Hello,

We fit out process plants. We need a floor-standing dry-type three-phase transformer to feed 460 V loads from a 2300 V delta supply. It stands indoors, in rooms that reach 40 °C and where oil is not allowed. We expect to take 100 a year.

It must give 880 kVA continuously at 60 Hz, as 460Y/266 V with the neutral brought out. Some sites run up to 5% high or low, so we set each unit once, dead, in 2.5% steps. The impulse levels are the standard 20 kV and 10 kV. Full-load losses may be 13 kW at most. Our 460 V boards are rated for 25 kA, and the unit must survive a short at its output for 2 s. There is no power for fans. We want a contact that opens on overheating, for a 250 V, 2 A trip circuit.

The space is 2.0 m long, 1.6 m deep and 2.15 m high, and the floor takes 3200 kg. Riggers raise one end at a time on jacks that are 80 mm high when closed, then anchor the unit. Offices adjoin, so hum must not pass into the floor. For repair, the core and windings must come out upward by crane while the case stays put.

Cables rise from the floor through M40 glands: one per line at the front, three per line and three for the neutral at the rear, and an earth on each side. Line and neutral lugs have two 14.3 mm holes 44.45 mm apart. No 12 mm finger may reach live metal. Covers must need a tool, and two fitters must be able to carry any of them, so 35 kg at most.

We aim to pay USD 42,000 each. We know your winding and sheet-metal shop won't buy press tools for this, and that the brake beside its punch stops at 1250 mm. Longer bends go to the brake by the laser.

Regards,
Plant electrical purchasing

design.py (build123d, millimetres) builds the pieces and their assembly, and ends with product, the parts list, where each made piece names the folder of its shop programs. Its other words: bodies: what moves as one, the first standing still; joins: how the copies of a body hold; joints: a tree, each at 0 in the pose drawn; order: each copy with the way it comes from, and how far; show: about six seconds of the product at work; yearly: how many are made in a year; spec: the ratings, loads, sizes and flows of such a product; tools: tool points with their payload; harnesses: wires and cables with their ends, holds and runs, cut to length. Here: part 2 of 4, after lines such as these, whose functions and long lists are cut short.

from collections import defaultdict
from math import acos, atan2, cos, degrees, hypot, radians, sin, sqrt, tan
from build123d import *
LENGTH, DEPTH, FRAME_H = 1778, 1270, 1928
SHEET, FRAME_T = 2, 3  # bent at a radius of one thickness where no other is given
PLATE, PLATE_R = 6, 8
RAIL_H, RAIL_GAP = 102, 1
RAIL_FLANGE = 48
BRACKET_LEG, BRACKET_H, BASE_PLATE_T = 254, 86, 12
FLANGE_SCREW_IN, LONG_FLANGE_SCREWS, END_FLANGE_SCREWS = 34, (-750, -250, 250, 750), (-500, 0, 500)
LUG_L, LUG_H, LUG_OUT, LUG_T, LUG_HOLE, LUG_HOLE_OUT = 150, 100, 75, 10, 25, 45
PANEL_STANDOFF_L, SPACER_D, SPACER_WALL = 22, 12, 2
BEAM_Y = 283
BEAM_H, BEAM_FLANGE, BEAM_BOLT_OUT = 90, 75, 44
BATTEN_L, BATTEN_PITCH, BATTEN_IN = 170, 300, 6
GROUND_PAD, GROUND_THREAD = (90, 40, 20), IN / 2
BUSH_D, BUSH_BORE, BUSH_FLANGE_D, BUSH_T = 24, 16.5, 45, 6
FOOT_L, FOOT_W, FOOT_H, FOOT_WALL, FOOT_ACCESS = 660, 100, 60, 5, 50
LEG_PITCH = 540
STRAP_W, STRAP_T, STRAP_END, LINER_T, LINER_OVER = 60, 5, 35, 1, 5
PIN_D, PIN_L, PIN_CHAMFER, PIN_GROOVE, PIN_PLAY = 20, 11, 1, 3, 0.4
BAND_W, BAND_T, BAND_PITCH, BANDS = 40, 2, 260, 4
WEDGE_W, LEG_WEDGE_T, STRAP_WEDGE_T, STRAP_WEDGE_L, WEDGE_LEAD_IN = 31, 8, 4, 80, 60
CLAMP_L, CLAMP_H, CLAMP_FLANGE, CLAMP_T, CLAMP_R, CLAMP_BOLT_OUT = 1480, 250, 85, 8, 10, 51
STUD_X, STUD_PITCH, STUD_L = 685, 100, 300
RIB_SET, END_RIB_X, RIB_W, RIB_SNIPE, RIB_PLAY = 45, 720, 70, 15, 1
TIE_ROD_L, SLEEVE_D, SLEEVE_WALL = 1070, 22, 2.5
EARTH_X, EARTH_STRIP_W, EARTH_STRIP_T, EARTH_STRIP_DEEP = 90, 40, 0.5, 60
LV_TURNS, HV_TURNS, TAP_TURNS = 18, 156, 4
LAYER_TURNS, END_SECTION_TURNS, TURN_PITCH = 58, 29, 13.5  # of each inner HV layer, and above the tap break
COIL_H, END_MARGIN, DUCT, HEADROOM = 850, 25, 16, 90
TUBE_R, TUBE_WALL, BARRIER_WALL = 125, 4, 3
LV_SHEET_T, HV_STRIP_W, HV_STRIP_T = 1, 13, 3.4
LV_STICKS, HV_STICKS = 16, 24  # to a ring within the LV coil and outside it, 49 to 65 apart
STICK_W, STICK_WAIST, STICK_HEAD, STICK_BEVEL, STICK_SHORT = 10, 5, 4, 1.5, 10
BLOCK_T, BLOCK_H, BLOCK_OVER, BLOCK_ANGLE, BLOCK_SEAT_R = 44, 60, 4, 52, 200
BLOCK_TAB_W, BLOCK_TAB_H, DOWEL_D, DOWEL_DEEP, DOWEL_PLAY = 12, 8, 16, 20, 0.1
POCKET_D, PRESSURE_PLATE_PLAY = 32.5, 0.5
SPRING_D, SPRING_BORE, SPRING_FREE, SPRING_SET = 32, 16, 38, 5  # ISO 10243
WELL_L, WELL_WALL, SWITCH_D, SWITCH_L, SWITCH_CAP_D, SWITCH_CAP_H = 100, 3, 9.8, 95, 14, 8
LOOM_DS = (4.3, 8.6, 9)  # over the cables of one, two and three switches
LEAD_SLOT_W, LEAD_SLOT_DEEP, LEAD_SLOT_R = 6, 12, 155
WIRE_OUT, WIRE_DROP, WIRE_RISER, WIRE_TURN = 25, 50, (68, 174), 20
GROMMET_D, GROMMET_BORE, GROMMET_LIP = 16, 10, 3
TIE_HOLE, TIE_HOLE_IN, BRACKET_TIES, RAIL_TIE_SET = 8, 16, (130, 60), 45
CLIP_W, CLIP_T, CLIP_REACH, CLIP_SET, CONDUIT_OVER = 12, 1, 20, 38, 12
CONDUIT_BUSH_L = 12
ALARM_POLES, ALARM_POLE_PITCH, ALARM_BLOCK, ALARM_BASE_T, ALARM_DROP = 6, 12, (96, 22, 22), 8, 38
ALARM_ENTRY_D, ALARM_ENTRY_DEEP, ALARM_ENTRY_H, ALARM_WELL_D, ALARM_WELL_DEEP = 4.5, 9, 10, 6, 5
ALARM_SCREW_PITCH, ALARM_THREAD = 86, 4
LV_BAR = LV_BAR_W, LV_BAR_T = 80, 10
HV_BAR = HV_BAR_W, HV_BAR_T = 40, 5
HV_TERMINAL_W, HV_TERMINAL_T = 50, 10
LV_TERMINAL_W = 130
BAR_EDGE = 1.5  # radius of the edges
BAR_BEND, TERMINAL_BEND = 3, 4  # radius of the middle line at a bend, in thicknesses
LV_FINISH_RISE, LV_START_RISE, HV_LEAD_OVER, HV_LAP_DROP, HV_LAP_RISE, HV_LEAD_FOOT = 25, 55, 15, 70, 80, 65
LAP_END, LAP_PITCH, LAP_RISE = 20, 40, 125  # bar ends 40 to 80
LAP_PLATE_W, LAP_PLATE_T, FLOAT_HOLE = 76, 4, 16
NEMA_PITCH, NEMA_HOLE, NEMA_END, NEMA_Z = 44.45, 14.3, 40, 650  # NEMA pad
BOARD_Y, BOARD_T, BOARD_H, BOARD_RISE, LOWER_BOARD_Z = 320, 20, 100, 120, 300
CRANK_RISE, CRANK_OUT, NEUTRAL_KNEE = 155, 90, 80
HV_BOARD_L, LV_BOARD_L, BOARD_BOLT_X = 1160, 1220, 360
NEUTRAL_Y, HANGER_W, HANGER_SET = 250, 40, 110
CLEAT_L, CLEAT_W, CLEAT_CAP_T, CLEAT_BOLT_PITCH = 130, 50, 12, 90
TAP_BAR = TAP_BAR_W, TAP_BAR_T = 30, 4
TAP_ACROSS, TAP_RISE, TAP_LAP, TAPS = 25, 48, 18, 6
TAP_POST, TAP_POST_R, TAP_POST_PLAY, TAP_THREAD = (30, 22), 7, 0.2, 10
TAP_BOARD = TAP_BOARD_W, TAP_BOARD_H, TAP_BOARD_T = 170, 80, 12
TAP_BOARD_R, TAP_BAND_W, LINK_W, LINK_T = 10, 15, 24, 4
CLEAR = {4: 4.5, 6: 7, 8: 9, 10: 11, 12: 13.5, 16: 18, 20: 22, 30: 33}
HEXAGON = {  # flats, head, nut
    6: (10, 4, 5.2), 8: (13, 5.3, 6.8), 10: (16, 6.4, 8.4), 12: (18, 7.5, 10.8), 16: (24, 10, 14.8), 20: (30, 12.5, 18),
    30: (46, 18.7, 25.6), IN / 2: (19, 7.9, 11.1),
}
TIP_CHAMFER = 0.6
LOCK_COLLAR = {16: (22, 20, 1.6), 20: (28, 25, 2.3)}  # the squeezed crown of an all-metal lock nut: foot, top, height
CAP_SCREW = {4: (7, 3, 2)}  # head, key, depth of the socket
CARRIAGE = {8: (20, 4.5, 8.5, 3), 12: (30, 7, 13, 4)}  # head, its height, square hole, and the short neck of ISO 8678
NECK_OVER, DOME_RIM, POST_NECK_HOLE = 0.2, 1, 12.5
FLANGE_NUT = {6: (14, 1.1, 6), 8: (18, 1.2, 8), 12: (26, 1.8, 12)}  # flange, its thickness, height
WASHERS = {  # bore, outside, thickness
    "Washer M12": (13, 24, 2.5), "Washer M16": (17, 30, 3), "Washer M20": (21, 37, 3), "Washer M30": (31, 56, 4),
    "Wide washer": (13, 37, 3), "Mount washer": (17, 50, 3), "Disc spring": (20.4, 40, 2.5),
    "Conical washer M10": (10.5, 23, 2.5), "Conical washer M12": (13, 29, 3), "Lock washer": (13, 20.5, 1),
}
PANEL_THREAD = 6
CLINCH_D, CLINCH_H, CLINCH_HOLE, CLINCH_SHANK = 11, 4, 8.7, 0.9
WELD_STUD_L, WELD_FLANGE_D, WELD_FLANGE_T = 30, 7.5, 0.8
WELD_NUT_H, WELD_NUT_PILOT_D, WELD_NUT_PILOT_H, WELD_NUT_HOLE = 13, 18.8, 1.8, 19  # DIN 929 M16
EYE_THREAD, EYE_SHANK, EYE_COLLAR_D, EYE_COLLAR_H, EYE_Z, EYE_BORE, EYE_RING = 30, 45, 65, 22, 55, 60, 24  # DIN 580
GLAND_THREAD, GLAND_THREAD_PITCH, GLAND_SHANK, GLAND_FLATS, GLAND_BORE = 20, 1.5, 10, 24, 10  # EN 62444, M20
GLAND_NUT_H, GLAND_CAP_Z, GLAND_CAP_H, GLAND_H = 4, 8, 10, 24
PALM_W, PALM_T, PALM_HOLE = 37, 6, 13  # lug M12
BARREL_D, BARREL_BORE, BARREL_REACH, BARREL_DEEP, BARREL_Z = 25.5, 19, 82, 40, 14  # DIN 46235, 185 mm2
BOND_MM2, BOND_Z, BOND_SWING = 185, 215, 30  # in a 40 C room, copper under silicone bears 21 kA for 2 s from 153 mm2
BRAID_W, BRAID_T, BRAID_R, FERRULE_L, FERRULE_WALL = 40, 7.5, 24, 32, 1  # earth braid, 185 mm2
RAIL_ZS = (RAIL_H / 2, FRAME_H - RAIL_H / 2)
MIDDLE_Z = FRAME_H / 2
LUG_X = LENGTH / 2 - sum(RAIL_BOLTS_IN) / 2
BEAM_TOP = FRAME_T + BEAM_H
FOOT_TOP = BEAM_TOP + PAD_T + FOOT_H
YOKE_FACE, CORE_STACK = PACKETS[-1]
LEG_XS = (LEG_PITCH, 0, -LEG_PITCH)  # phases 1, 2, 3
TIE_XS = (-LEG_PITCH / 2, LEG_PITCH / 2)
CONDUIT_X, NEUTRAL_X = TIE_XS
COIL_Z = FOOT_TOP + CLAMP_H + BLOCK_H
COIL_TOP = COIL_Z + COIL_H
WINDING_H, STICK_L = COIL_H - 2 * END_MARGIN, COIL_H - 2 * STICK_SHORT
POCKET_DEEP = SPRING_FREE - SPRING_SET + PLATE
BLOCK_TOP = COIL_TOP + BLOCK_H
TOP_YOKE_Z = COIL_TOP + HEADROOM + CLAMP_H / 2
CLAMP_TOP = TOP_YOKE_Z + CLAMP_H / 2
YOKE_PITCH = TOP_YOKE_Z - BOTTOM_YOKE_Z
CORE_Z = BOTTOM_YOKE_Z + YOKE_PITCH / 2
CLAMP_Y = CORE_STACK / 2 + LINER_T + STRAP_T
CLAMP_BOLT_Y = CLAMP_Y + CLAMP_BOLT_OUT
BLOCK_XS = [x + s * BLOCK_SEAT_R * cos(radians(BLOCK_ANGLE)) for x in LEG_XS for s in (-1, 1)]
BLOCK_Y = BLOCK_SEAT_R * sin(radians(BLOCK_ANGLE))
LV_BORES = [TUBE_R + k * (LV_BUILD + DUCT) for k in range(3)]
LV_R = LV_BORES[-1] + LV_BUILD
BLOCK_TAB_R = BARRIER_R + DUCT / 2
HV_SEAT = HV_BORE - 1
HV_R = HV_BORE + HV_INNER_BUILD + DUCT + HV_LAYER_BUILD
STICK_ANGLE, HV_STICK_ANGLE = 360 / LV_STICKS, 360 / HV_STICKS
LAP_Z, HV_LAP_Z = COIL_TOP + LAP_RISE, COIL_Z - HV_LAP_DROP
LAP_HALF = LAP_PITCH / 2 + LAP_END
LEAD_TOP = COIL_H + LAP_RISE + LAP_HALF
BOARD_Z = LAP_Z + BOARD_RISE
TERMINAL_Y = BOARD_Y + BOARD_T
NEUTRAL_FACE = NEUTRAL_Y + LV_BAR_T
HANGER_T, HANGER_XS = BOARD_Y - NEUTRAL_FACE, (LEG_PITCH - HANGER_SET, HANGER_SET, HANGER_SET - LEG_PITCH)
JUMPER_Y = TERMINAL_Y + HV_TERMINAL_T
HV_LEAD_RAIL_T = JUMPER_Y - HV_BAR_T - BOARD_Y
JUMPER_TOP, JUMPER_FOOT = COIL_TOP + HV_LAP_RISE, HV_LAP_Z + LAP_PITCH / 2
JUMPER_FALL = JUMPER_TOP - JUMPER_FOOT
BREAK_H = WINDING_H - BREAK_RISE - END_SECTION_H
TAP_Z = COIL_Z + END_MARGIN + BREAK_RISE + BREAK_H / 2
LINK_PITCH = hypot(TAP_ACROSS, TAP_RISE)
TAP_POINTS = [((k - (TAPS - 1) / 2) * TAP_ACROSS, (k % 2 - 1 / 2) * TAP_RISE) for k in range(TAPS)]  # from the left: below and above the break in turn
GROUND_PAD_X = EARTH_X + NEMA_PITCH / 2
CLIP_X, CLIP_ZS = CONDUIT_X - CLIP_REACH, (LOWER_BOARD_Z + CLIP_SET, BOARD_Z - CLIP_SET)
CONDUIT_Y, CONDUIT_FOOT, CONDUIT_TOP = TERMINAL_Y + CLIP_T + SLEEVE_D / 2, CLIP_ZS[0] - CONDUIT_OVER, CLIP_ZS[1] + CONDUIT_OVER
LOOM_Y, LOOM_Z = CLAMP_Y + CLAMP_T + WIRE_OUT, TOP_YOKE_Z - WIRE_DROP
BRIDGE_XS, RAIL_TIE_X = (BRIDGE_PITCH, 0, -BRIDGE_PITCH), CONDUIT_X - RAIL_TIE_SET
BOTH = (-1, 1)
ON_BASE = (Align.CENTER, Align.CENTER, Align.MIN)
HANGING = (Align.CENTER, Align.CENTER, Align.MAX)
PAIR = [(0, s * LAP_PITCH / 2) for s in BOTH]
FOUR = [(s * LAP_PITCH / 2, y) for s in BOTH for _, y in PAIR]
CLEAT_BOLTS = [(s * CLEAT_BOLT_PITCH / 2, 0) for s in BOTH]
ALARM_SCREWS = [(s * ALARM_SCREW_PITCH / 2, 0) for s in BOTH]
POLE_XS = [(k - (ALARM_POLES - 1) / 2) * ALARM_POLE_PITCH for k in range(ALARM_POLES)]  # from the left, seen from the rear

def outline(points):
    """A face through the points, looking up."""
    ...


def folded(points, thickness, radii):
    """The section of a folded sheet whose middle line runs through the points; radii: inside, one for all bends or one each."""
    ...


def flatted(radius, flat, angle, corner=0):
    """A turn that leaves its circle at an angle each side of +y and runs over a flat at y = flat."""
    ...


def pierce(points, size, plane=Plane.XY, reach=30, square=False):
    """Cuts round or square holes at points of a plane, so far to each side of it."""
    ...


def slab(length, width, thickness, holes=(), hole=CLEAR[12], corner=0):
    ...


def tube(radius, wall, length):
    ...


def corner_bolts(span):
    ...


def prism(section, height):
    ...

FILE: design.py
def stick_outline():
    """The dogbone section: x runs across the duct."""
    x, y = DUCT / 2, STICK_W / 2
    quarter = [(x, y - STICK_BEVEL), (x - STICK_BEVEL, y), (x - STICK_HEAD, y), (x - STICK_HEAD - STICK_BEVEL, STICK_WAIST / 2)]
    half = quarter + [(-u, v) for u, v in quarter[::-1]]
    return half + [(-u, -v) for u, v in half]


def make_duct_stick():
    return prism(outline(stick_outline()), STICK_L)


def coil_block():
    """Lies along a radius under both coils; its tab keys into the main gap and centres them."""
    inner = TUBE_R - TUBE_WALL
    with BuildPart() as part:
        with BuildSketch(Plane.XZ):
            with Locations((inner, 0)):
                Rectangle(HV_R + BLOCK_OVER - inner, BLOCK_H, align=(Align.MIN, Align.MAX))
            with Locations((BLOCK_TAB_R, 0)):
                Rectangle(BLOCK_TAB_W, BLOCK_TAB_H, align=(Align.CENTER, Align.MIN))
        extrude(amount=BLOCK_T / 2, both=True)
    return part.part


def make_lower_coil_block():
    block = coil_block()
    with BuildPart() as part:
        add(block)
        with Locations((BLOCK_SEAT_R, 0, -BLOCK_H)):
            Hole(DOWEL_D / 2, DOWEL_DEEP)
    return part.part


def make_block_dowel():
    """Locates a lower block in the flange of its clamp."""
    with BuildPart() as part:
        Cylinder((DOWEL_D - DOWEL_PLAY) / 2, DOWEL_DEEP + CLAMP_T, align=ON_BASE)
        chamfer(part.edges().filter_by(GeomType.CIRCLE), PIN_CHAMFER)
    return part.part


def make_upper_coil_block():
    """The slot lies over the LV coil. In one block of each phase it holds the cable of the thermal switch away from the HV coil."""
    block = coil_block()
    with BuildPart() as part:
        add(block)
        with Locations((BLOCK_SEAT_R, 0, -BLOCK_H)):
            Hole(POCKET_D / 2, POCKET_DEEP)
        with Locations((LEAD_SLOT_R, 0, -BLOCK_H)):
            Box(LEAD_SLOT_W, BLOCK_T, LEAD_SLOT_DEEP, align=ON_BASE, mode=Mode.SUBTRACT)
    return part.part


def make_pressure_plate():
    """Slides in the pocket, between the pressure screw and its spring. The screw is turned until the plate is flush with the block."""
    with BuildPart() as part:
        Cylinder(POCKET_D / 2 - PRESSURE_PLATE_PLAY, PLATE, align=ON_BASE)
    return part.part


def bar(path, width, thickness, bend=BAR_BEND):
    """A flat bar with rounded edges, bent along a path in y and z."""
    with BuildPart() as part:
        extrude(Plane.YZ * folded(path, thickness, bend * thickness - thickness / 2), width / 2, both=True)
        fillet([edge for side in part.faces().filter_by(Axis.X) for edge in side.edges() if round(edge.length) > thickness], BAR_EDGE)
    return part.part


def lead(path, section, lap, holes):
    """A bar that ends upright; the holes lie about the middle of its lap, at that height over the floor."""
    blank = bar(path, *section)
    with BuildPart() as part:
        add(blank)
        pierce([(x, lap - COIL_Z + z) for x, z in holes], CLEAR[12], Plane.XZ.offset(section[1] - path[-1][0]))
    return part.part


def lv_lead_path(seat, rise, lap):
    """Welded along the whole end of the sheet; it steps out over the coils to its lap."""
    start, end = seat + LV_BAR_T / 2, lap + LV_BAR_T / 2
    return [(start, END_MARGIN), (start, COIL_H + rise), (end, COIL_H + rise), (end, LEAD_TOP)]


def lv_start_path():
    return lv_lead_path(TUBE_R, LV_START_RISE, NEUTRAL_Y - LV_BAR_T)


def lv_finish_path():
    return lv_lead_path(LV_R, LV_FINISH_RISE, TERMINAL_Y - LV_BAR_T)


def hv_start_path():
    """Comes out under the coil and turns down to the back of a terminal."""
    start, end = HV_BAR_T / 2 - HV_SEAT, HV_BAR_T / 2 - TERMINAL_Y
    return [(start, HV_LEAD_FOOT), (start, -HV_LEAD_OVER), (end, -HV_LEAD_OVER), (end, -HV_LAP_DROP - LAP_HALF)]


def hv_finish_path():
    """Steps forward from the last turn, takes the head of a jumper, and runs on to the lead rail."""
    start, end = -HV_R - HV_BAR_T / 2, HV_BAR_T / 2 - JUMPER_Y
    return [(start, COIL_H - HV_LEAD_FOOT), (start, COIL_H + HV_LEAD_OVER), (end, COIL_H + HV_LEAD_OVER), (end, BOARD_Z + LAP_END - COIL_Z)]


def make_lv_start_lead():
    return lead(lv_start_path(), LV_BAR, LAP_Z, FOUR)


def make_lv_finish_lead():
    return lead(lv_finish_path(), LV_BAR, LAP_Z, FOUR)


def make_hv_start_lead():
    return lead(hv_start_path(), HV_BAR, HV_LAP_Z, PAIR)


def make_hv_finish_lead():
    return lead(hv_finish_path(), HV_BAR, JUMPER_TOP, [(0, 0), (0, BOARD_Z - JUMPER_TOP)])


def tap_lead_path(taps):
    """Lapped on the turn so many taps back from the break, it steps out clear of the others onto the board, where the link bears on it round the z axis."""
    heel = (TAP_RISE - BREAK_H) / 2 - taps * TAP_TURNS * TURN_PITCH - HV_STRIP_W
    mid, lift = TAP_BAR_T / 2, TAP_BOARD_T
    return [(heel, mid), (heel + TAP_LAP, mid), (heel + TAP_LAP + lift, mid + lift), (TAP_BAR_W / 2, mid + lift)]


def tap_lead(taps):
    blank = bar(tap_lead_path(taps), *TAP_BAR)
    with BuildPart() as part:
        add(blank)
        pierce([(0, 0)], CLEAR[TAP_THREAD])
    return part.part


def make_short_tap_lead():
    return tap_lead(0)


def make_middle_tap_lead():
    return tap_lead(1)


def make_long_tap_lead():
    return tap_lead(2)


def make_tap_post():
    """A steel nut, tapped M10, that is caught in the board behind its lead. It takes the pull of the screw, and no current."""
    return slab(*TAP_POST, TAP_BOARD_T, [(0, 0)], TAP_THREAD, TAP_POST_R)


def make_tap_board():
    """Bedded on the break collar, it keeps the push and the torque of the spanner from the welds of the leads."""
    blank = slab(*TAP_BOARD, corner=TAP_BOARD_R)
    with BuildPart() as part:
        add(blank)
        with BuildSketch():
            with Locations(*TAP_POINTS):
                RectangleRounded(*[side + 2 * TAP_POST_PLAY for side in TAP_POST], TAP_POST_R + TAP_POST_PLAY)
        extrude(amount=TAP_BOARD_T, mode=Mode.SUBTRACT)
    return part.part


def make_tap_band():
    """Resin-glass tape round the break collar; it runs over the board between the two rows of leads."""
    half, face = TAP_BOARD_W / 2, HV_R + TAP_BOARD_T
    eye = flatted(HV_R, face, degrees(atan2(half, face) + acos(HV_R / hypot(half, face))))
    with BuildPart() as part:
        with BuildSketch():
            add(eye)
            offset(amount=BAND_T)
            add(eye, mode=Mode.SUBTRACT)
        extrude(amount=TAP_BAND_W / 2, both=True)
    return part.part


def make_tap_link():
    with BuildPart() as part:
        with BuildSketch():
            with Locations((LINK_PITCH / 2, 0)):
                SlotCenterToCenter(LINK_PITCH, LINK_W)
        extrude(amount=LINK_T)
        pierce([(0, 0), (LINK_PITCH, 0)], CLEAR[10])
    return part.part


# Terminals and bars: a terminal's origin is the middle of its lap. All pads stand low, in the air from the louvres and just over their glands


def nema_holes(lap, columns):
    return [(k * NEMA_PITCH, NEMA_Z - lap + s * NEMA_PITCH / 2) for k in columns for s in BOTH]


def hv_terminal_path():
    """Stands on its rail, and is cranked outward above the jumper, so that the cable passes clear of the bolts."""
    back, front = HV_TERMINAL_T / 2, HV_TERMINAL_T / 2 + CRANK_OUT
    return [(LOWER_BOARD_Z - LAP_HALF - HV_LAP_Z, back), (CRANK_RISE, back), (CRANK_RISE, front), (NEMA_Z + NEMA_END - HV_LAP_Z, front)]


def make_hv_terminal():  # NEMA pad, two holes
    blank = bar(hv_terminal_path(), HV_TERMINAL_W, HV_TERMINAL_T, TERMINAL_BEND)
    with BuildPart() as part:
        add(blank)
        pierce(PAIR + [(x, LOWER_BOARD_Z - HV_LAP_Z + y) for x, y in PAIR], CLEAR[12])
        pierce(nema_holes(HV_LAP_Z, (0,)), NEMA_HOLE, Plane.XY.offset(CRANK_OUT))
    return part.part


def make_lv_terminal():  # NEMA pad, six holes, for three lugs side by side
    """Runs down from the lead rail to the terminal rail, edgewise to the force of a fault. Its lap floats 2.5 each way on the lead's."""
    with BuildPart() as part:
        with Locations((0, (BOARD_Z + LOWER_BOARD_Z) / 2 - LAP_Z)):
            Box(LV_TERMINAL_W, BOARD_Z - LOWER_BOARD_Z + 2 * LAP_END, LV_BAR_T, align=ON_BASE)
        fillet(part.edges().filter_by(Axis.Y), BAR_EDGE)
        pierce([(0, BOARD_RISE)], CLEAR[12])
        pierce(FOUR + [(0, LOWER_BOARD_Z - LAP_Z)], FLOAT_HOLE)
        pierce(nema_holes(LAP_Z, (-1, 0, 1)), NEMA_HOLE)
    return part.part


def neutral_terminal_path():
    """Steps out from the neutral bar into the plane of the lines, and runs on past the terminal rail to take the earth bond."""
    mid, step = LV_BAR_T / 2, TERMINAL_Y - NEUTRAL_FACE
    return [(BOND_Z - LAP_END - LAP_Z, mid + step), (-NEUTRAL_KNEE - step, mid + step), (-NEUTRAL_KNEE, mid), (LAP_HALF, mid)]


def make_neutral_terminal():  # NEMA pad, six holes
    blank, face = bar(neutral_terminal_path(), LV_TERMINAL_W, LV_BAR_T, TERMINAL_BEND), Plane.XY.offset(TERMINAL_Y - NEUTRAL_FACE)
    with BuildPart() as part:
        add(blank)
        pierce(FOUR, CLEAR[12])
        pierce([(0, LOWER_BOARD_Z - LAP_Z)], FLOAT_HOLE, face)
        pierce([(0, BOND_Z - LAP_Z)], CLEAR[12], face)
        pierce(nema_holes(LAP_Z, (-1, 0, 1)), NEMA_HOLE, face)
    return part.part


def make_lap_plate():
    """One on each face of an LV lap spreads the force of its bolts over the soft bar. Stainless, so that no iron rings the current."""
    return slab(LAP_PLATE_W, LAP_PLATE_W, LAP_PLATE_T, FOUR, corner=LAP_PLATE_T)


def make_neutral_bar():
    with BuildPart() as part:
        Box(2 * LEG_PITCH + LV_BAR_W, LV_BAR_W, LV_BAR_T, align=ON_BASE)
        fillet(part.edges().filter_by(Axis.X), BAR_EDGE)
        pierce([(x + u, v) for x in (*LEG_XS, NEUTRAL_X) for u, v in FOUR] + [(x, 0) for x in HANGER_XS], FLOAT_HOLE)
    return part.part


def insulating_rail(length, singles=(), pairs=(), threads=(), ties=(), thickness=BOARD_T):
    """Bolted to two brackets. It has one hole or a pair for each bar that it holds, and threads and tie holes for the alarm circuit."""
    blank = slab(length, BOARD_H, thickness, [(x, 0) for x in singles] + [(x, y) for x in (*pairs, -BOARD_BOLT_X, BOARD_BOLT_X) for _, y in PAIR])
    with BuildPart() as part:
        add(blank)
        if threads:
            pierce(threads, ALARM_THREAD)
        if ties:
            pierce(ties, TIE_HOLE)
    return part.part


def make_hv_terminal_rail():
    return insulating_rail(HV_BOARD_L, pairs=LEG_XS)


def make_hv_lead_rail():
    return insulating_rail(HV_BOARD_L, LEG_XS, thickness=HV_LEAD_RAIL_T)


def make_lv_terminal_rail():
    return insulating_rail(LV_BOARD_L, (*LEG_XS, NEUTRAL_X), threads=[(CLIP_X, CLIP_SET)] + [(CONDUIT_X + x, -ALARM_DROP) for x, _ in ALARM_SCREWS])


def make_lv_lead_rail():
    return insulating_rail(LV_BOARD_L, LEG_XS, HANGER_XS, [(CLIP_X, -CLIP_SET)], [(RAIL_TIE_X, BOARD_H / 2 - TIE_HOLE_IN)])


def make_alarm_conduit():
    """Leads the wires of the thermal switches down the LV side, well away from the HV coils."""
    return tube(SLEEVE_D / 2, SLEEVE_WALL, CONDUIT_TOP - CONDUIT_FOOT)


def make_neutral_hanger():
    """Ties the neutral bar to the lead rail beside a start lead, so that a fault does not bend the lead."""
    with BuildPart() as part:
        with Locations((0, -LAP_HALF)):
            Box(HANGER_W, LAP_HALF + BOARD_RISE + BOARD_H / 2, HANGER_T, align=(Align.CENTER, Align.MIN, Align.MIN))
        pierce([(0, 0)] + [(x, BOARD_RISE + y) for x, y in PAIR], CLEAR[12], reach=HANGER_T)
    return part.part


def jumper_path(legs):
    """A side of the delta: from the finish of a coil down to the terminal so many legs along. The long one bridges the other two."""
    span, mid, ramp, lift = hypot(legs * LEG_PITCH, JUMPER_FALL), HV_BAR_T / 2, 2 * HV_BAR_W, HV_BAR_T + BOARD_T
    bridge = [(ramp, mid), (ramp + 2 * lift, mid + lift), (span - ramp - 2 * lift, mid + lift), (span - ramp, mid)] if legs > 1 else []
    return [(-LAP_END, mid), *bridge, (span + LAP_END, mid)]


def jumper(path):
    blank = bar(path, *HV_BAR)
    with BuildPart() as part:
        add(blank)
        pierce([(0, 0), (0, path[-1][0] - LAP_END)], CLEAR[12])
    return part.part


def make_short_jumper():
    return jumper(jumper_path(1))


def make_long_jumper():
    return jumper(jumper_path(2))


def make_jumper_spacer():
    """Lies between two jumpers where they cross. With two caps and two insulating bolts it braces them against a fault."""
    return slab(CLEAT_L, CLEAT_W, BOARD_T, CLEAT_BOLTS, CLEAR[10])


def make_cleat_cap():
    return slab(CLEAT_L, CLEAT_W, CLEAT_CAP_T, CLEAT_BOLTS, CLEAR[10])


# Bought parts


def hexagon(d, height, flats=None):
    """The hexagon for a thread d, with its corners turned off, standing on z = 0."""
    flat = (flats or HEXAGON[d][0]) / 2
    out, drop = 1.2 * flat, 0.16 * flat
    with BuildPart() as part:
        with BuildSketch():
            RegularPolygon(flat, 6, major_radius=False)
        extrude(amount=height)
        rim = [(0, 0), (flat - 0.05, 0), (out, drop), (out, height - drop), (flat - 0.05, height), (0, height)]
        revolve(Plane.XZ * outline(rim), Axis.Z, mode=Mode.INTERSECT)
    return part.part


def make_bolt(d, length):
    head = hexagon(d, HEXAGON[d][1])
    with BuildPart() as part:
        add(head)
        Cylinder(d / 2, length, align=HANGING)
        chamfer(part.edges().sort_by(Axis.Z)[0], TIP_CHAMFER)
    return part.part


def make_pad_bolt():
    """Its captive washer stands on z = 0."""
    bolt, washer = make_bolt(*SCREWS["Pad bolt"]), make_washer("Conical washer M12")
    with BuildPart() as part:
        add(washer)
        with Locations((0, 0, WASHERS["Conical washer M12"][2])):
            add(bolt)
    return part.part


def make_cap_screw(d, length):
    head, key, socket = CAP_SCREW[d]
    with BuildPart() as part:
        Cylinder(head / 2, d, align=ON_BASE)
        Cylinder(d / 2, length, align=HANGING)
        with BuildSketch(Plane.XY.offset(d)):
            RegularPolygon(key / 2, 6, major_radius=False)
        extrude(amount=-socket, mode=Mode.SUBTRACT)
    return part.part


def make_nut(d):
    body = hexagon(d, HEXAGON[d][2])
    with BuildPart() as part:
        add(body)
        Hole(d / 2)
    return part.part


def make_lock_nut(d):
    foot, top, height = LOCK_COLLAR[d]
    body = hexagon(d, HEXAGON[d][2])
    with BuildPart() as part:
        add(body)
        with Locations((0, 0, HEXAGON[d][2])):
            Cone(foot / 2, top / 2, height, align=ON_BASE)
        Hole(d / 2)
    return part.part


def make_mount_nut():
    body = hexagon(16, WELD_NUT_H)
    with BuildPart() as part:
        add(body)
        Cylinder(WELD_NUT_PILOT_D / 2, WELD_NUT_PILOT_H, align=HANGING)
        Hole(SCREWS["Mount bolt"][0] / 2)
    return part.part


def make_rail_nut():
    nut, washer = make_nut(12), make_washer("Conical washer M12")
    with BuildPart() as part:
        add(washer)
        with Locations((0, 0, WASHERS["Conical washer M12"][2])):
            add(nut)
    return part.part

def make_flange_nut(d):
    flange, thickness, height = FLANGE_NUT[d]
    body = hexagon(d, height)
    with BuildPart() as part:
        add(body)
        Cylinder(flange / 2, thickness, align=ON_BASE)
        Hole(d / 2)
    return part.part


def make_carriage_bolt(d, length):
    head, height, _, neck = CARRIAGE[d]
    with BuildPart() as part:
        with BuildSketch(Plane.XZ):
            with BuildLine():
                TangentArc((0, height), (head / 2, DOME_RIM), tangent=(1, 0))
                Polyline((head / 2, DOME_RIM), (head / 2, 0), (d / 2, 0), (d / 2, -length), (0, -length), (0, height))
            make_face()
        revolve(axis=Axis.Z)
        Box(d + NECK_OVER, d + NECK_OVER, neck, align=HANGING)
    return part.part


def make_washer(name):
    bore, outside, thickness = WASHERS[name]
    return tube(outside / 2, (outside - bore) / 2, thickness)


def make_rod(d, length):
    with BuildPart() as part:
        Cylinder(d / 2, length, align=HANGING)
        chamfer(part.edges().sort_by(Axis.Z)[0], TIP_CHAMFER)
    return part.part


def make_clinch_nut():
    with BuildPart() as part:
        Cylinder(CLINCH_D / 2, CLINCH_H, align=ON_BASE)
        Cylinder(CLINCH_HOLE / 2, CLINCH_SHANK, align=HANGING)
        Hole(PANEL_THREAD / 2)
    return part.part


def make_panel_standoff():
    return tube(CLINCH_HOLE / 2, (CLINCH_HOLE - PANEL_THREAD) / 2, PANEL_STANDOFF_L)


def make_weld_stud(d, length, flange):
    with BuildPart() as part:
        Cylinder(flange / 2, WELD_FLANGE_T, align=HANGING)
        Cylinder(d / 2, length, align=HANGING)
    return part.part


def make_block_spring():
    """Drawn as fitted. Four press a coil with 10.6 kN when it is cold, and with 14 kN when it has grown 1.7 at full load; they bear 9.5 of travel."""
    return tube(SPRING_D / 2, (SPRING_D - SPRING_BORE) / 2, SPRING_FREE - SPRING_SET)


def make_conduit_clip():
    """Its two ends lie on z = 0, round the screw."""
    radius = SLEEVE_D / 2 + CLIP_T
    with BuildPart() as part:
        with BuildSketch(Plane.XZ):
            with Locations((CLIP_W / 2, 0)):
                Rectangle(CLIP_REACH + CLIP_W / 2, 2 * CLIP_T, align=(Align.MAX, Align.MIN))
            with Locations((-CLIP_REACH, radius)):
                Circle(radius)
                Circle(SLEEVE_D / 2, mode=Mode.SUBTRACT)
        extrude(amount=CLIP_W / 2, both=True)
        pierce([(0, 0)], CLEAR[ALARM_THREAD])
    return part.part


def make_eye_bolt():
    with BuildPart() as part:
        Cylinder(EYE_COLLAR_D / 2, EYE_COLLAR_H, align=ON_BASE)
        Cylinder(EYE_THREAD / 2, EYE_SHANK, align=HANGING)
        with Locations((0, 0, EYE_Z)):
            Torus((EYE_BORE + EYE_RING) / 2, EYE_RING / 2, rotation=(90, 0, 0))
    return part.part


def make_mount_bush():
    with BuildPart() as part:
        Cylinder(BUSH_FLANGE_D / 2, BUSH_T, align=ON_BASE)
        Cylinder(BUSH_D / 2, 2 * FOOT_WALL, align=HANGING)
        Hole(BUSH_BORE / 2)
    return part.part


def make_cable_lug():
    """The palm lies on z = 0 round its bolt; the barrel points along x."""
    mouth = Plane.YZ.offset(BARREL_REACH) * Pos(0, BARREL_Z)
    with BuildPart() as part:
        with Locations((PALM_W / 6, 0)):
            Box(PALM_W * 4 / 3, PALM_W, PALM_T, align=ON_BASE)
        fillet(part.edges().filter_by(Axis.Z), PALM_W / 4)
        with Locations(mouth):
            Cylinder(BARREL_D / 2, BARREL_REACH - LAP_END, align=HANGING)
            Hole(BARREL_BORE / 2, BARREL_DEEP)
        pierce([(0, 0)], PALM_HOLE)
    return part.part


def make_earth_braid():
    """Drops in an S from the lower clamp to the ground pad, at the origin. It is too soft to carry hum past the rubber pads."""
    mid = BRAID_T / 2 + FERRULE_WALL
    y, z = CLAMP_BOLT_Y - BEAM_Y, FOOT_TOP + CLAMP_T - BEAM_TOP - GROUND_PAD[2] + mid
    braid = folded([(y, z), (y / 2, z), (y / 2, mid), (0, mid)], BRAID_T, BRAID_R)
    with BuildPart() as part:
        with Locations((0, 0, mid), (0, y, z)):
            Box(BRAID_W + 2 * FERRULE_WALL, FERRULE_L, 2 * mid)
        fillet(part.edges().filter_by(Axis.Y), 2 * FERRULE_WALL)
        extrude(Plane.YZ * braid, BRAID_W / 2, both=True)
        pierce([(0, 0), (0, y)], PALM_HOLE, reach=z + mid)
    return part.part


def make_thermal_switch():
    """The probe hangs from its cap, where both leads leave."""
    with BuildPart() as part:
        Cylinder(SWITCH_CAP_D / 2, SWITCH_CAP_H, align=ON_BASE)
        Cylinder(SWITCH_D / 2, SWITCH_L, align=HANGING)
        fillet(part.edges().sort_by(Axis.Z)[0], SWITCH_D / 4)
    return part.part


def make_grommet():
    with BuildPart() as part:
        Cylinder(GROMMET_D / 2 + GROMMET_LIP, GROMMET_LIP, align=ON_BASE)
        Cylinder(GROMMET_D / 2, CLAMP_T + GROMMET_LIP, align=HANGING)
        chamfer(part.edges().sort_by(Axis.Z)[0], GROMMET_LIP / 2)
        Hole(GROMMET_BORE / 2)
    return part.part


def make_conduit_bush():
    """Plugs an end of the conduit, keeps the loom off its rim, and grips the jackets of its cables."""
    with BuildPart() as part:
        Cylinder(SLEEVE_D / 2, GROMMET_LIP, align=ON_BASE)
        Cylinder(SLEEVE_D / 2 - SLEEVE_WALL, CONDUIT_BUSH_L, align=HANGING)
        chamfer(part.edges().sort_by(Axis.Z)[0], GROMMET_LIP / 2)
        Hole(LOOM_DS[-1] / 2)
    return part.part


def make_alarm_terminal_block():
    """Each pole has two screw clamps, for one wire each: the upper takes a core from a switch, the lower a link or the site's wire. The screws lie deep in wells."""
    length, width, height = ALARM_BLOCK
    with BuildPart() as part:
        Box(length, width, ALARM_BASE_T, align=ON_BASE)
        Box(ALARM_POLES * ALARM_POLE_PITCH, width, height, align=ON_BASE)
        with Locations((0, 0, height)), GridLocations(ALARM_POLE_PITCH, width / 2, ALARM_POLES, 2):
            Hole(ALARM_WELL_D / 2, ALARM_WELL_DEEP)
        for s in BOTH:
            pierce([(x, ALARM_ENTRY_H) for x in POLE_XS], ALARM_ENTRY_D, Plane.XZ.offset(s * width / 2), ALARM_ENTRY_DEEP)
        pierce(ALARM_SCREWS, CLEAR[ALARM_THREAD])
    return part.part


def make_alarm_gland():
    """Grips the site's trip cable. Its shoulder lies on z = 0."""
    shoulder, cap = (hexagon(GLAND_THREAD, height, GLAND_FLATS) for height in (GLAND_NUT_H, GLAND_CAP_H))
    with BuildPart() as part:
        with Locations((0, 0, -GLAND_SHANK)):
            Cylinder(GLAND_THREAD / 2, GLAND_SHANK + GLAND_H, align=ON_BASE)
        fillet(part.edges().sort_by(Axis.Z)[-1], GLAND_NUT_H)
        chamfer(part.edges().sort_by(Axis.Z)[0], TIP_CHAMFER)
        add(shoulder)
        with Locations((0, 0, GLAND_CAP_Z)):
            add(cap)
        Hole(GLAND_BORE / 2)
    return part.part


def make_gland_nut():
    body = hexagon(GLAND_THREAD, GLAND_NUT_H, GLAND_FLATS)
    with BuildPart() as part:
        add(body)
        Hole(GLAND_THREAD / 2)
    return part.part


# Where each copy stands, what it is joined to, and the step at which it goes in

PLACES, JOINS, BODIES, JOINTS = defaultdict(list), [], {"frame": []}, []
UP, DOWN, FRONT, REAR, RIGHT, LEFT = (0, 0, 1), (0, 0, -1), (0, -1, 0), (0, 1, 0), (1, 0, 0), (-1, 0, 0)
OVER, UPRIGHT = Rot(180, 0, 0), Rot(90, 0, 0)
FACINGS = {FRONT: UPRIGHT, REAR: Rot(0, 0, 180) * UPRIGHT}
PHASES = (1, 2, 3)
SIDES = ("front", "right", "rear", "left")
SPANS = (LENGTH, DEPTH, LENGTH, DEPTH)
WALLS = [Rot(0, 0, 90 * k) * Pos(0, -SPANS[k - 1] / 2) * UPRIGHT for k in range(4)]  # z outward, y upward
CORNERS = [Rot(0, 0, 90 * k) * Pos(-SPANS[k] / 2, -SPANS[k - 1] / 2) for k in range(4)]  # at the left end of each wall
SCREWS = {  # thread and length
    "Panel screw": (PANEL_THREAD, 10), "Sheet screw": (PANEL_THREAD, 12), "Tap screw": (TAP_THREAD, 20), "Block screw": (ALARM_THREAD, 16),
    "Pad bolt": (GROUND_THREAD, IN), "Earth bolt": (12, 35), "Lap bolt": (12, 45), "Terminal bolt": (12, 55), "Neutral bolt": (12, 100),
    "Strip bolt": (12, 25), "Jumper bolt": (12, 35), "Lead bolt": (12, 40), "Hanger bolt": (12, 90),
    "Mount bolt": (16, 110), "Foot bolt": (20, 40), "Pressure screw": (16, 65), "Cleat bolt": (10, 70),
}
CARRIAGE_BOLTS = {"Post bolt": (8, 25), "Rail bolt": (12, 30), "Top rail bolt": (12, 25), "Lug bolt": (12, 40)}
TAP_LEADS = ("Short tap lead", "Middle tap lead", "Long tap lead")
ALARM_SEAT = Pos(CONDUIT_X, TERMINAL_Y, LOWER_BOARD_Z - ALARM_DROP) * FACINGS[REAR]


def latest(piece, count):
    return [f"{piece}-{len(PLACES[piece]) - k}" for k in reversed(range(count))]


def place(piece, *locations):
    """Notes where copies of a piece stand, and gives their names."""
    PLACES[piece] += locations
    return latest(piece, len(locations))


def join(how, copies, *others):
    JOINS.extend([copy, other, how] for copy in copies for other in others)
    return copies


def point(at):
    return [round(v, 3) + 0 for v in at.position]


def way(at, sign=1):
    return [round(sign * v, 6) + 0 for v in at.z_axis.direction]


def along(at, sign):
    return [round(sign * v, 6) + 0 for v in at.x_axis.direction]


def put(copies, side, travel):
    return {"put": copies, "from": side, "travel": travel}


def wound_on(copies):
    return {"put": copies, "in_place": "wound"}


def group(name, steps, side, travel):
    return [{"group": name, "steps": steps}, put([f"@{name}"], side, travel)]


def stacked(seats, *pieces, opening=None, lift=60, reach=LENGTH):
    """Washers, and last a bolt or a nut, go on seats that all face one way. In a channel or a gap they come in sideways, by its opening."""
    steps, height = [], 0
    for piece in pieces:
        names = place(piece, *[at * Pos(0, 0, height) for at in seats])
        travel = SCREWS[piece][1] + (20 if opening else 5) if piece in SCREWS else lift
        if opening:
            steps.append({"put": names, "path": [[travel * v for v in way(seats[0])], [reach * v for v in opening]]})
        else:
            steps.append(put(names, way(seats[0]), travel))
        height += WASHERS[piece][2] if piece in WASHERS else 0
    return steps


def led_round(steps, *moves):
    """Straight steps, carried on by further moves round what stands in their way."""
    return [{"put": step["put"], "path": [[step["travel"] * v for v in step["from"]], *moves]} for step in steps]


def row(xs, side, y, z):
    return [Pos(x, side[1] * y, z) for x in xs]


def behind(seats, grip):
    return [at * Pos(0, 0, -grip) * OVER for at in seats]


def carriage_bolted(bolt, seats, grip, opening=None):
    return stacked(seats, bolt) + stacked(behind(seats, grip), f"Flange nut M{CARRIAGE_BOLTS[bolt][0]}", opening=opening, reach=RAIL_FLANGE)


def facing_seats(side, xs, y, z, holes=((0, 0),)):
    return [Pos(x + u, side[1] * y, z + v) * FACINGS[side] for x in xs for u, v in holes]


def lap_bolted(bolt, seats, grip, under_head="Wide washer"):
    """An HV lap, at 50 N m: wide washers keep the pressure on the soft bars to 23 MPa."""
    tail = SCREWS[bolt][1] - grip
    return stacked(seats, under_head, bolt, lift=tail) + stacked(behind(seats, grip), "Wide washer", "Conical washer M12", "Nut M12", lift=tail)


def lap_plated(xs, y, opening=None):
    """An LV lap between two plates, its bars meeting at y. Four bolts at 50 N m press it with 16 MPa."""
    faces, grip = facing_seats(REAR, xs, y + LV_BAR_T, LAP_Z), 2 * (LV_BAR_T + LAP_PLATE_T)
    seats, tail = [at * Pos(u, v, LAP_PLATE_T) for at in faces for u, v in FOUR], SCREWS["Lap bolt"][1] - grip + LAP_PLATE_T
    return [*stacked(faces, "Lap plate", lift=tail), *stacked(seats, "Lap bolt"),
            *stacked(behind(faces, 2 * LV_BAR_T), "Lap plate", opening=opening, lift=tail + 2),
            *stacked(behind(seats, grip), "Conical washer M12", "Nut M12", opening=opening, lift=tail)]


def rail_bolted(bolt, seats, grip, from_below=False):
    """A joint through laminate, which carries no current. The nuts behind a terminal's foot come up from below."""
    tail = SCREWS[bolt][1] - grip
    nuts = stacked(behind(seats, grip), "Rail nut", lift=tail)
    return stacked(seats, "Wide washer", bolt, lift=tail) + (led_round(nuts, [-80, 0, 0], [0, 0, -300]) if from_below else nuts)


def insulating_rail_steps(piece, side, z, thickness=BOARD_T):
    face = BOARD_Y + thickness
    copy = place(piece, Pos(0, face if side == REAR else -BOARD_Y, z) * UPRIGHT)
    entry = put(copy, UP, 2 * BOARD_H) if z > MIDDLE_Z else put(copy, side, 60)
    return [entry, *rail_bolted("Terminal bolt", facing_seats(side, (-BOARD_BOLT_X, BOARD_BOLT_X), face, z, PAIR), thickness + CLAMP_T)]


def earth_bolted(bolt, seat, thickness, nut_from):
    """An earth joint on a rear clamp: toothed washers bite through the paint."""
    return (stacked([seat], "Lock washer", bolt, opening=REAR)
            + stacked(behind([seat], thickness + CLAMP_T), "Lock washer", "Nut M12", opening=nut_from, lift=30))


def rail_steps(piece, k, z, turn, screws):
    """A rail of wall k, with clinch nuts under its upper flange."""
    copy, = place(piece, WALLS[k] * Pos(0, z) * Rot(0, 0, turn))
    nuts = place("Clinch nut", *[WALLS[k] * Pos(x, z + RAIL_H / 2 - FRAME_T, -FLANGE_SCREW_IN) * UPRIGHT for x in screws])
    steps = [{"put": [copy]}, put(join("press", nuts, copy), DOWN, 10)]
    return group(f"{SIDES[k]} {'top' if z > MIDDLE_Z else 'base'} rail", steps, way(WALLS[k]), 100)


def rail_bolts(k, z, xs, opening=None, backing=PLATE):
    return carriage_bolted("Top rail bolt" if z > MIDDLE_Z else "Rail bolt", [WALLS[k] * Pos(x, z) for x in xs], FRAME_T + backing, opening)


def base_frame_steps():
    """Two beams, two end plates and four corner plates, MIG welded in a jig that holds their bolt holes. The welds also bond the three ground pads."""
    def behind_rail(k):
        return WALLS[k] * Pos(0, RAIL_ZS[0], -FRAME_T)

    right, left = place("Base end plate", behind_rail(1), behind_rail(3))
    steps = [{"put": [left]}]
    for name, turn, pads in (("rear beam", Rot(0, 0, 0), (1, -1)), ("front beam", Rot(0, 0, 180), (1,))):
        back = turn * Pos(0, BEAM_Y - BEAM_BOLT_OUT, FRAME_T + BEAM_H / 2) * UPRIGHT
        beam, = join("weld", place("Base beam", back), left, right)
        battens = place("Beam batten", *[back * Pos(x + s * BATTEN_PITCH / 2, -RIB_PLAY / 2, BATTEN_IN - BEAM_FLANGE) for x in LEG_XS for s in BOTH])
        grounds = place("Ground pad", *[turn * Pos(s * GROUND_PAD_X, BEAM_Y, BEAM_TOP) for s in pads])
        nuts = place("Mount nut", *[turn * Pos(x, BEAM_Y, BEAM_TOP - PLATE) * OVER for x in LEG_XS])
        welded = [put(join("weld", names, beam), side, 30) for names, side in ((nuts, DOWN), (battens, way(back, -1)), (grounds, UP))]
        steps += group(name, [{"put": [beam]}, *welded], RIGHT, 100)
    steps.append(put([right], RIGHT, 30))
    for k, turn, end in ((0, 0, left), (0, 180, right), (2, 0, right), (2, 180, left)):
        at = behind_rail(k) * Rot(0, 0, turn) * Pos(-LENGTH / 2, 0)
        steps.append(put(join("weld", place("Base corner plate", at), end), along(at, 1), 30))
    return group("base frame", steps, UP, 100)


def base_steps():
    z, steps = RAIL_ZS[0], base_frame_steps()
    for k in (3, 1):
        steps += rail_steps("Base end rail", k, z, 0, END_FLANGE_SCREWS[::2]) + rail_bolts(k, z, corner_bolts(DEPTH), backing=BASE_PLATE_T)
        for s in BOTH:
            steps += rail_bolts(k, z, [s * BEAM_Y], along(WALLS[k], s), BASE_PLATE_T)
    for k in (0, 2):
        steps += rail_steps("Long rail", k, z, 180, LONG_FLANGE_SCREWS)
        steps.append(put(place("Base lug", *[WALLS[k] * Pos(s * LUG_X, LUG_H) * Rot(0, 0, 180) for s in BOTH]), way(WALLS[k]), 30))
        steps += carriage_bolted("Lug bolt", [WALLS[k] * Pos(x, z, LUG_T) for x in corner_bolts(LENGTH)], LUG_T + FRAME_T + BASE_PLATE_T)
    return steps


def sheet_screws(z, end_screws):
    seats = [Pos(x, s * (DEPTH / 2 - FLANGE_SCREW_IN), z) for s in BOTH for x in LONG_FLANGE_SCREWS]
    return stacked(seats + [Pos(s * (LENGTH / 2 - FLANGE_SCREW_IN), y, z) for s in BOTH for y in end_screws], "Sheet screw")


def leg_steps(leg, x):
    """A leg with a lined strap on each face, banded with glass tape."""
    steps = [{"put": [leg]}]
    for side, facing in FACINGS.items():
        face = Pos(x, 0, CORE_Z) * facing * Pos(0, 0, CORE_STACK / 2)
        liner = join("glue", place("Strap liner", face), leg)
        strap = join("glue", place("Locking strap", face * Pos(0, 0, LINER_T)), *liner)
        pins = join("weld", place("Strap pin", *[face * Pos(0, s * YOKE_PITCH / 2, LINER_T + PIN_L) * OVER for s in BOTH]), *strap)  # plug welds
        steps += [put(liner, side, 20), *group(f"{strap[0]} with pins", [{"put": strap}, put(pins, side, 20)], side, 20)]
    bands = place("Core band", *[Pos(x, 0, COIL_Z + COIL_H / 2 + (k - (BANDS - 1) / 2) * BAND_PITCH) for k in range(BANDS)])
    steps.append(wound_on(join("glue", bands, leg)))
    for angle in (90, 270):
        at = Pos(x, 0, COIL_Z) * Rot(0, 0, angle) * Pos(CLAMP_Y + BAND_T, 0)
        steps.append(put(join("glue", place("Strap wedge", at), bands[0]), along(at, 1), 20))
    return group(f"{leg} banded", steps, UP, 300)


def wedge_steps(phase, x):
    """The foot of the coil has settled on two strap wedges. It is turned until its leads are in line, and the other four are driven in from above, bevel inward."""
    def driven(piece, angle):
        at = Pos(x, 0, COIL_TOP) * Rot(0, 0, angle) * Pos(CLAMP_Y + BAND_T + STRAP_WEDGE_T, 0) * Rot(0, 180, 0)
        return join("glue", place(piece, at), f"Core band-{BANDS * phase}")

    under_pins = [{"put": driven("Strap wedge", 90 * s), "path": [[0, 0, 2 * STRAP_WEDGE_L], [0, s * PIN_L, 0], [0, 0, 300]]} for s in BOTH]
    return [put(driven("Leg wedge", 0) + driven("Leg wedge", 180), UP, COIL_H), *under_pins]


def pressure_screw_steps(side):
    """Each screw thrusts from a nut under the flange of an upper clamp onto a pressure plate; the nut above the flange locks it."""
    flange = row(BLOCK_XS, side, BLOCK_Y, COIL_TOP + HEADROOM + CLAMP_T)
    heads = row(BLOCK_XS, side, BLOCK_Y, BLOCK_TOP + SCREWS["Pressure screw"][1])
    return stacked(flange, "Nut M16", opening=side) + stacked(heads, "Pressure screw", opening=side) + stacked(behind(flange, CLAMP_T), "Nut M16")


def switch_seat(x):
    """Between two sticks of the inner LV duct, beside a rear block."""
    return Pos(x, 0, COIL_TOP) * Rot(0, 0, 1.5 * STICK_ANGLE) * Pos(LV_BORES[1] - DUCT / 2, 0)


def loom_way_steps(clamp, ribs, spots):
    """The way of the alarm loom in the rear upper clamp: tie bridges, MIG welded to its web before it is coated, and then grommets in its ribs."""
    bridges = join("weld", place("Tie bridge", *[at * Rot(0, 0, 90) for at in facing_seats(REAR, BRIDGE_XS, CLAMP_Y + CLAMP_T, LOOM_Z)]), clamp)
    grommets = place("Grommet", *[at * Pos(WIRE_OUT, -WIRE_DROP, CLAMP_T / 2) for at in spots])
    for grommet, rib in zip(grommets, ribs):
        join("press", [grommet], rib)
    return [put(bridges, REAR, 100), {"put": grommets, "path": [[2 * CLAMP_T, 0, 0], [0, 100, 0]]}]


def alarm_steps():
    """The conduit, with a bush in each end, is clipped to both LV rails. It ends over the terminal block, which stands just above its gland."""
    seats = facing_seats(REAR, [CLIP_X], TERMINAL_Y, 0, [(0, z) for z in CLIP_ZS])
    conduit = place("Alarm conduit", Pos(CONDUIT_X, CONDUIT_Y, CONDUIT_FOOT))
    clips = join("clamp", place("Conduit clip", *seats), *conduit)
    bushes = join("press", place("Conduit bush", Pos(CONDUIT_X, CONDUIT_Y, CONDUIT_FOOT) * OVER, Pos(CONDUIT_X, CONDUIT_Y, CONDUIT_TOP)), *conduit)
    fitted = [put([copy], side, 40) for names in (clips, bushes) for copy, side in zip(names, (DOWN, UP))]
    return [
        *group("conduit with clips", [{"put": conduit}, *fitted], REAR, 60),
        *stacked([ALARM_SEAT], "Alarm terminal block"),
        *stacked([at * Pos(0, 0, 2 * CLIP_T) for at in seats] + [ALARM_SEAT * Pos(*p, ALARM_BASE_T) for p in ALARM_SCREWS], "Block screw"),
    ]


def core_earth_steps(yoke):
    """The strip and its pad go in while the upper clamps are slack."""
    pad = join("glue", place("Earth strip pad", Pos(-EARTH_X, CLAMP_Y, TOP_YOKE_Z) * UPRIGHT), yoke)
    steps = [put(pad, UP, CLAMP_H), put(place("Core earth strip", Pos(-EARTH_X, 0, CLAMP_TOP)), UP, CLAMP_H)]
    return steps + earth_bolted("Strip bolt", Pos(-EARTH_X, CLAMP_BOLT_Y, CLAMP_TOP + EARTH_STRIP_T), EARTH_STRIP_T, REAR)


def clamp_steps(yoke, z, upper):
    """Two ribbed clamps, drawn against the pads on a yoke by four studs and two bands. Gives the steps and the clamps, front and rear.
    The nuts are set by travel: half a turn past first touch, the two disc springs of a stud give 6 kN, 0.1 MPa on the yoke. They follow the pads as these settle."""
    steps, clamps, on_web = [], [], Pos(0, 0, CLAMP_Y + CLAMP_T) * Rot(0, -90, 0)
    for side, facing in FACINGS.items():
        face = Pos(0, 0, z) * facing
        steps.append(put(join("glue", place("Yoke pad", *[face * Pos(x, 0, CORE_STACK / 2) for x in TIE_XS]), yoke), side, 20))
        clamp = place("Yoke clamp", face * Pos(0, 0, CLAMP_Y) * (OVER if upper else Rot(0, 180, 0)))
        spots = [face * Pos(x + s * RIB_SET, 0) * on_web for x in TIE_XS for s in BOTH]
        ribs, end_ribs = place("Clamp rib", *spots), place("Clamp rib", *[face * Pos(s * END_RIB_X, 0) * on_web for s in BOTH])
        level = BOARD_Z if upper else LOWER_BOARD_Z
        brackets = place("Rail bracket", *[face * Pos(0, level - z, BOARD_Y) * Rot(0, 0, a) * Pos(BOARD_BOLT_X, 0) for a in (0, 180)])
        welded = [{"put": clamp}, *[put(join("weld", names, *clamp), side, 100) for names in (ribs + end_ribs, brackets)]]  # MIG fillets
        if upper:
            if side == REAR:
                welded += loom_way_steps(*clamp, ribs, spots)
            welded += pressure_screw_steps(side)
        steps += group(f"{clamp[0]} welded", welded, side, 100)
        if upper:
            steps[-1] = {"put": steps[-1]["put"], "path": [[0, side[1] * PIN_L, 0], [0, 0, 400]]}
        clamps += clamp
    if upper:
        steps += core_earth_steps(yoke)
    spots = [(s * STUD_X, z + k * STUD_PITCH / 2) for s in BOTH for k in BOTH]
    steps.append(put(place("Clamp stud", *[UPRIGHT * Pos(*spot, STUD_L / 2) for spot in spots]), FRONT, STUD_L))
    for facing in FACINGS.values():
        steps += stacked([facing * Pos(*spot, CLAMP_Y + CLAMP_T) for spot in spots], "Disc spring", "Lock nut M20")
    bands = place("Yoke band", *[Pos(s * (LEG_PITCH / 2 - RIB_SET), 0, z) for s in BOTH])
    return steps + [wound_on(join("glue", bands, *clamps))], clamps


def sticks(foot, radius, gap_at=0, gap=0):
    """A ring of duct sticks on a radius; those nearer than gap degrees to gap_at make way for a lead."""
    count = LV_STICKS if radius < LV_R else HV_STICKS
    angles = [360 * k / count for k in range(count) if abs(360 * k / count - gap_at) >= gap]
    return place("Duct stick", *[foot * Rot(0, 0, a) * Pos(radius + DUCT / 2, 0, STICK_SHORT) for a in angles])


def tap_face(x):
    return Pos(x, -HV_R, TAP_Z) * UPRIGHT


def tap_lead_steps(winding, x, above):
    """The three leads on one side of the break."""
    leads = [place(piece, tap_face(x) * Pos(*spot) * Rot(0, 0, 180 * above)) for piece, spot in zip(TAP_LEADS, TAP_POINTS[above::2])]
    return [put(join("weld", copy, winding), FRONT, 30) for copy in leads]


def tap_board_steps(collar, x):
    """The board, with its posts in their windows, is slid in behind the leads and banded to the coil."""
    board = join("glue", place("Tap board", tap_face(x)), collar, *[tap for piece in TAP_LEADS for tap in latest(piece, 2)])
    posts = place("Tap post", *[tap_face(x) * Pos(*spot) for spot in TAP_POINTS])
    band = join("glue", place("Tap band", Pos(x, 0, TAP_Z) * Rot(0, 0, 180)), collar, *board)
    return [*group(f"{board[0]} with posts", [{"put": board}, put(posts, FRONT, 30)], RIGHT, TAP_BOARD_W), wound_on(band)]
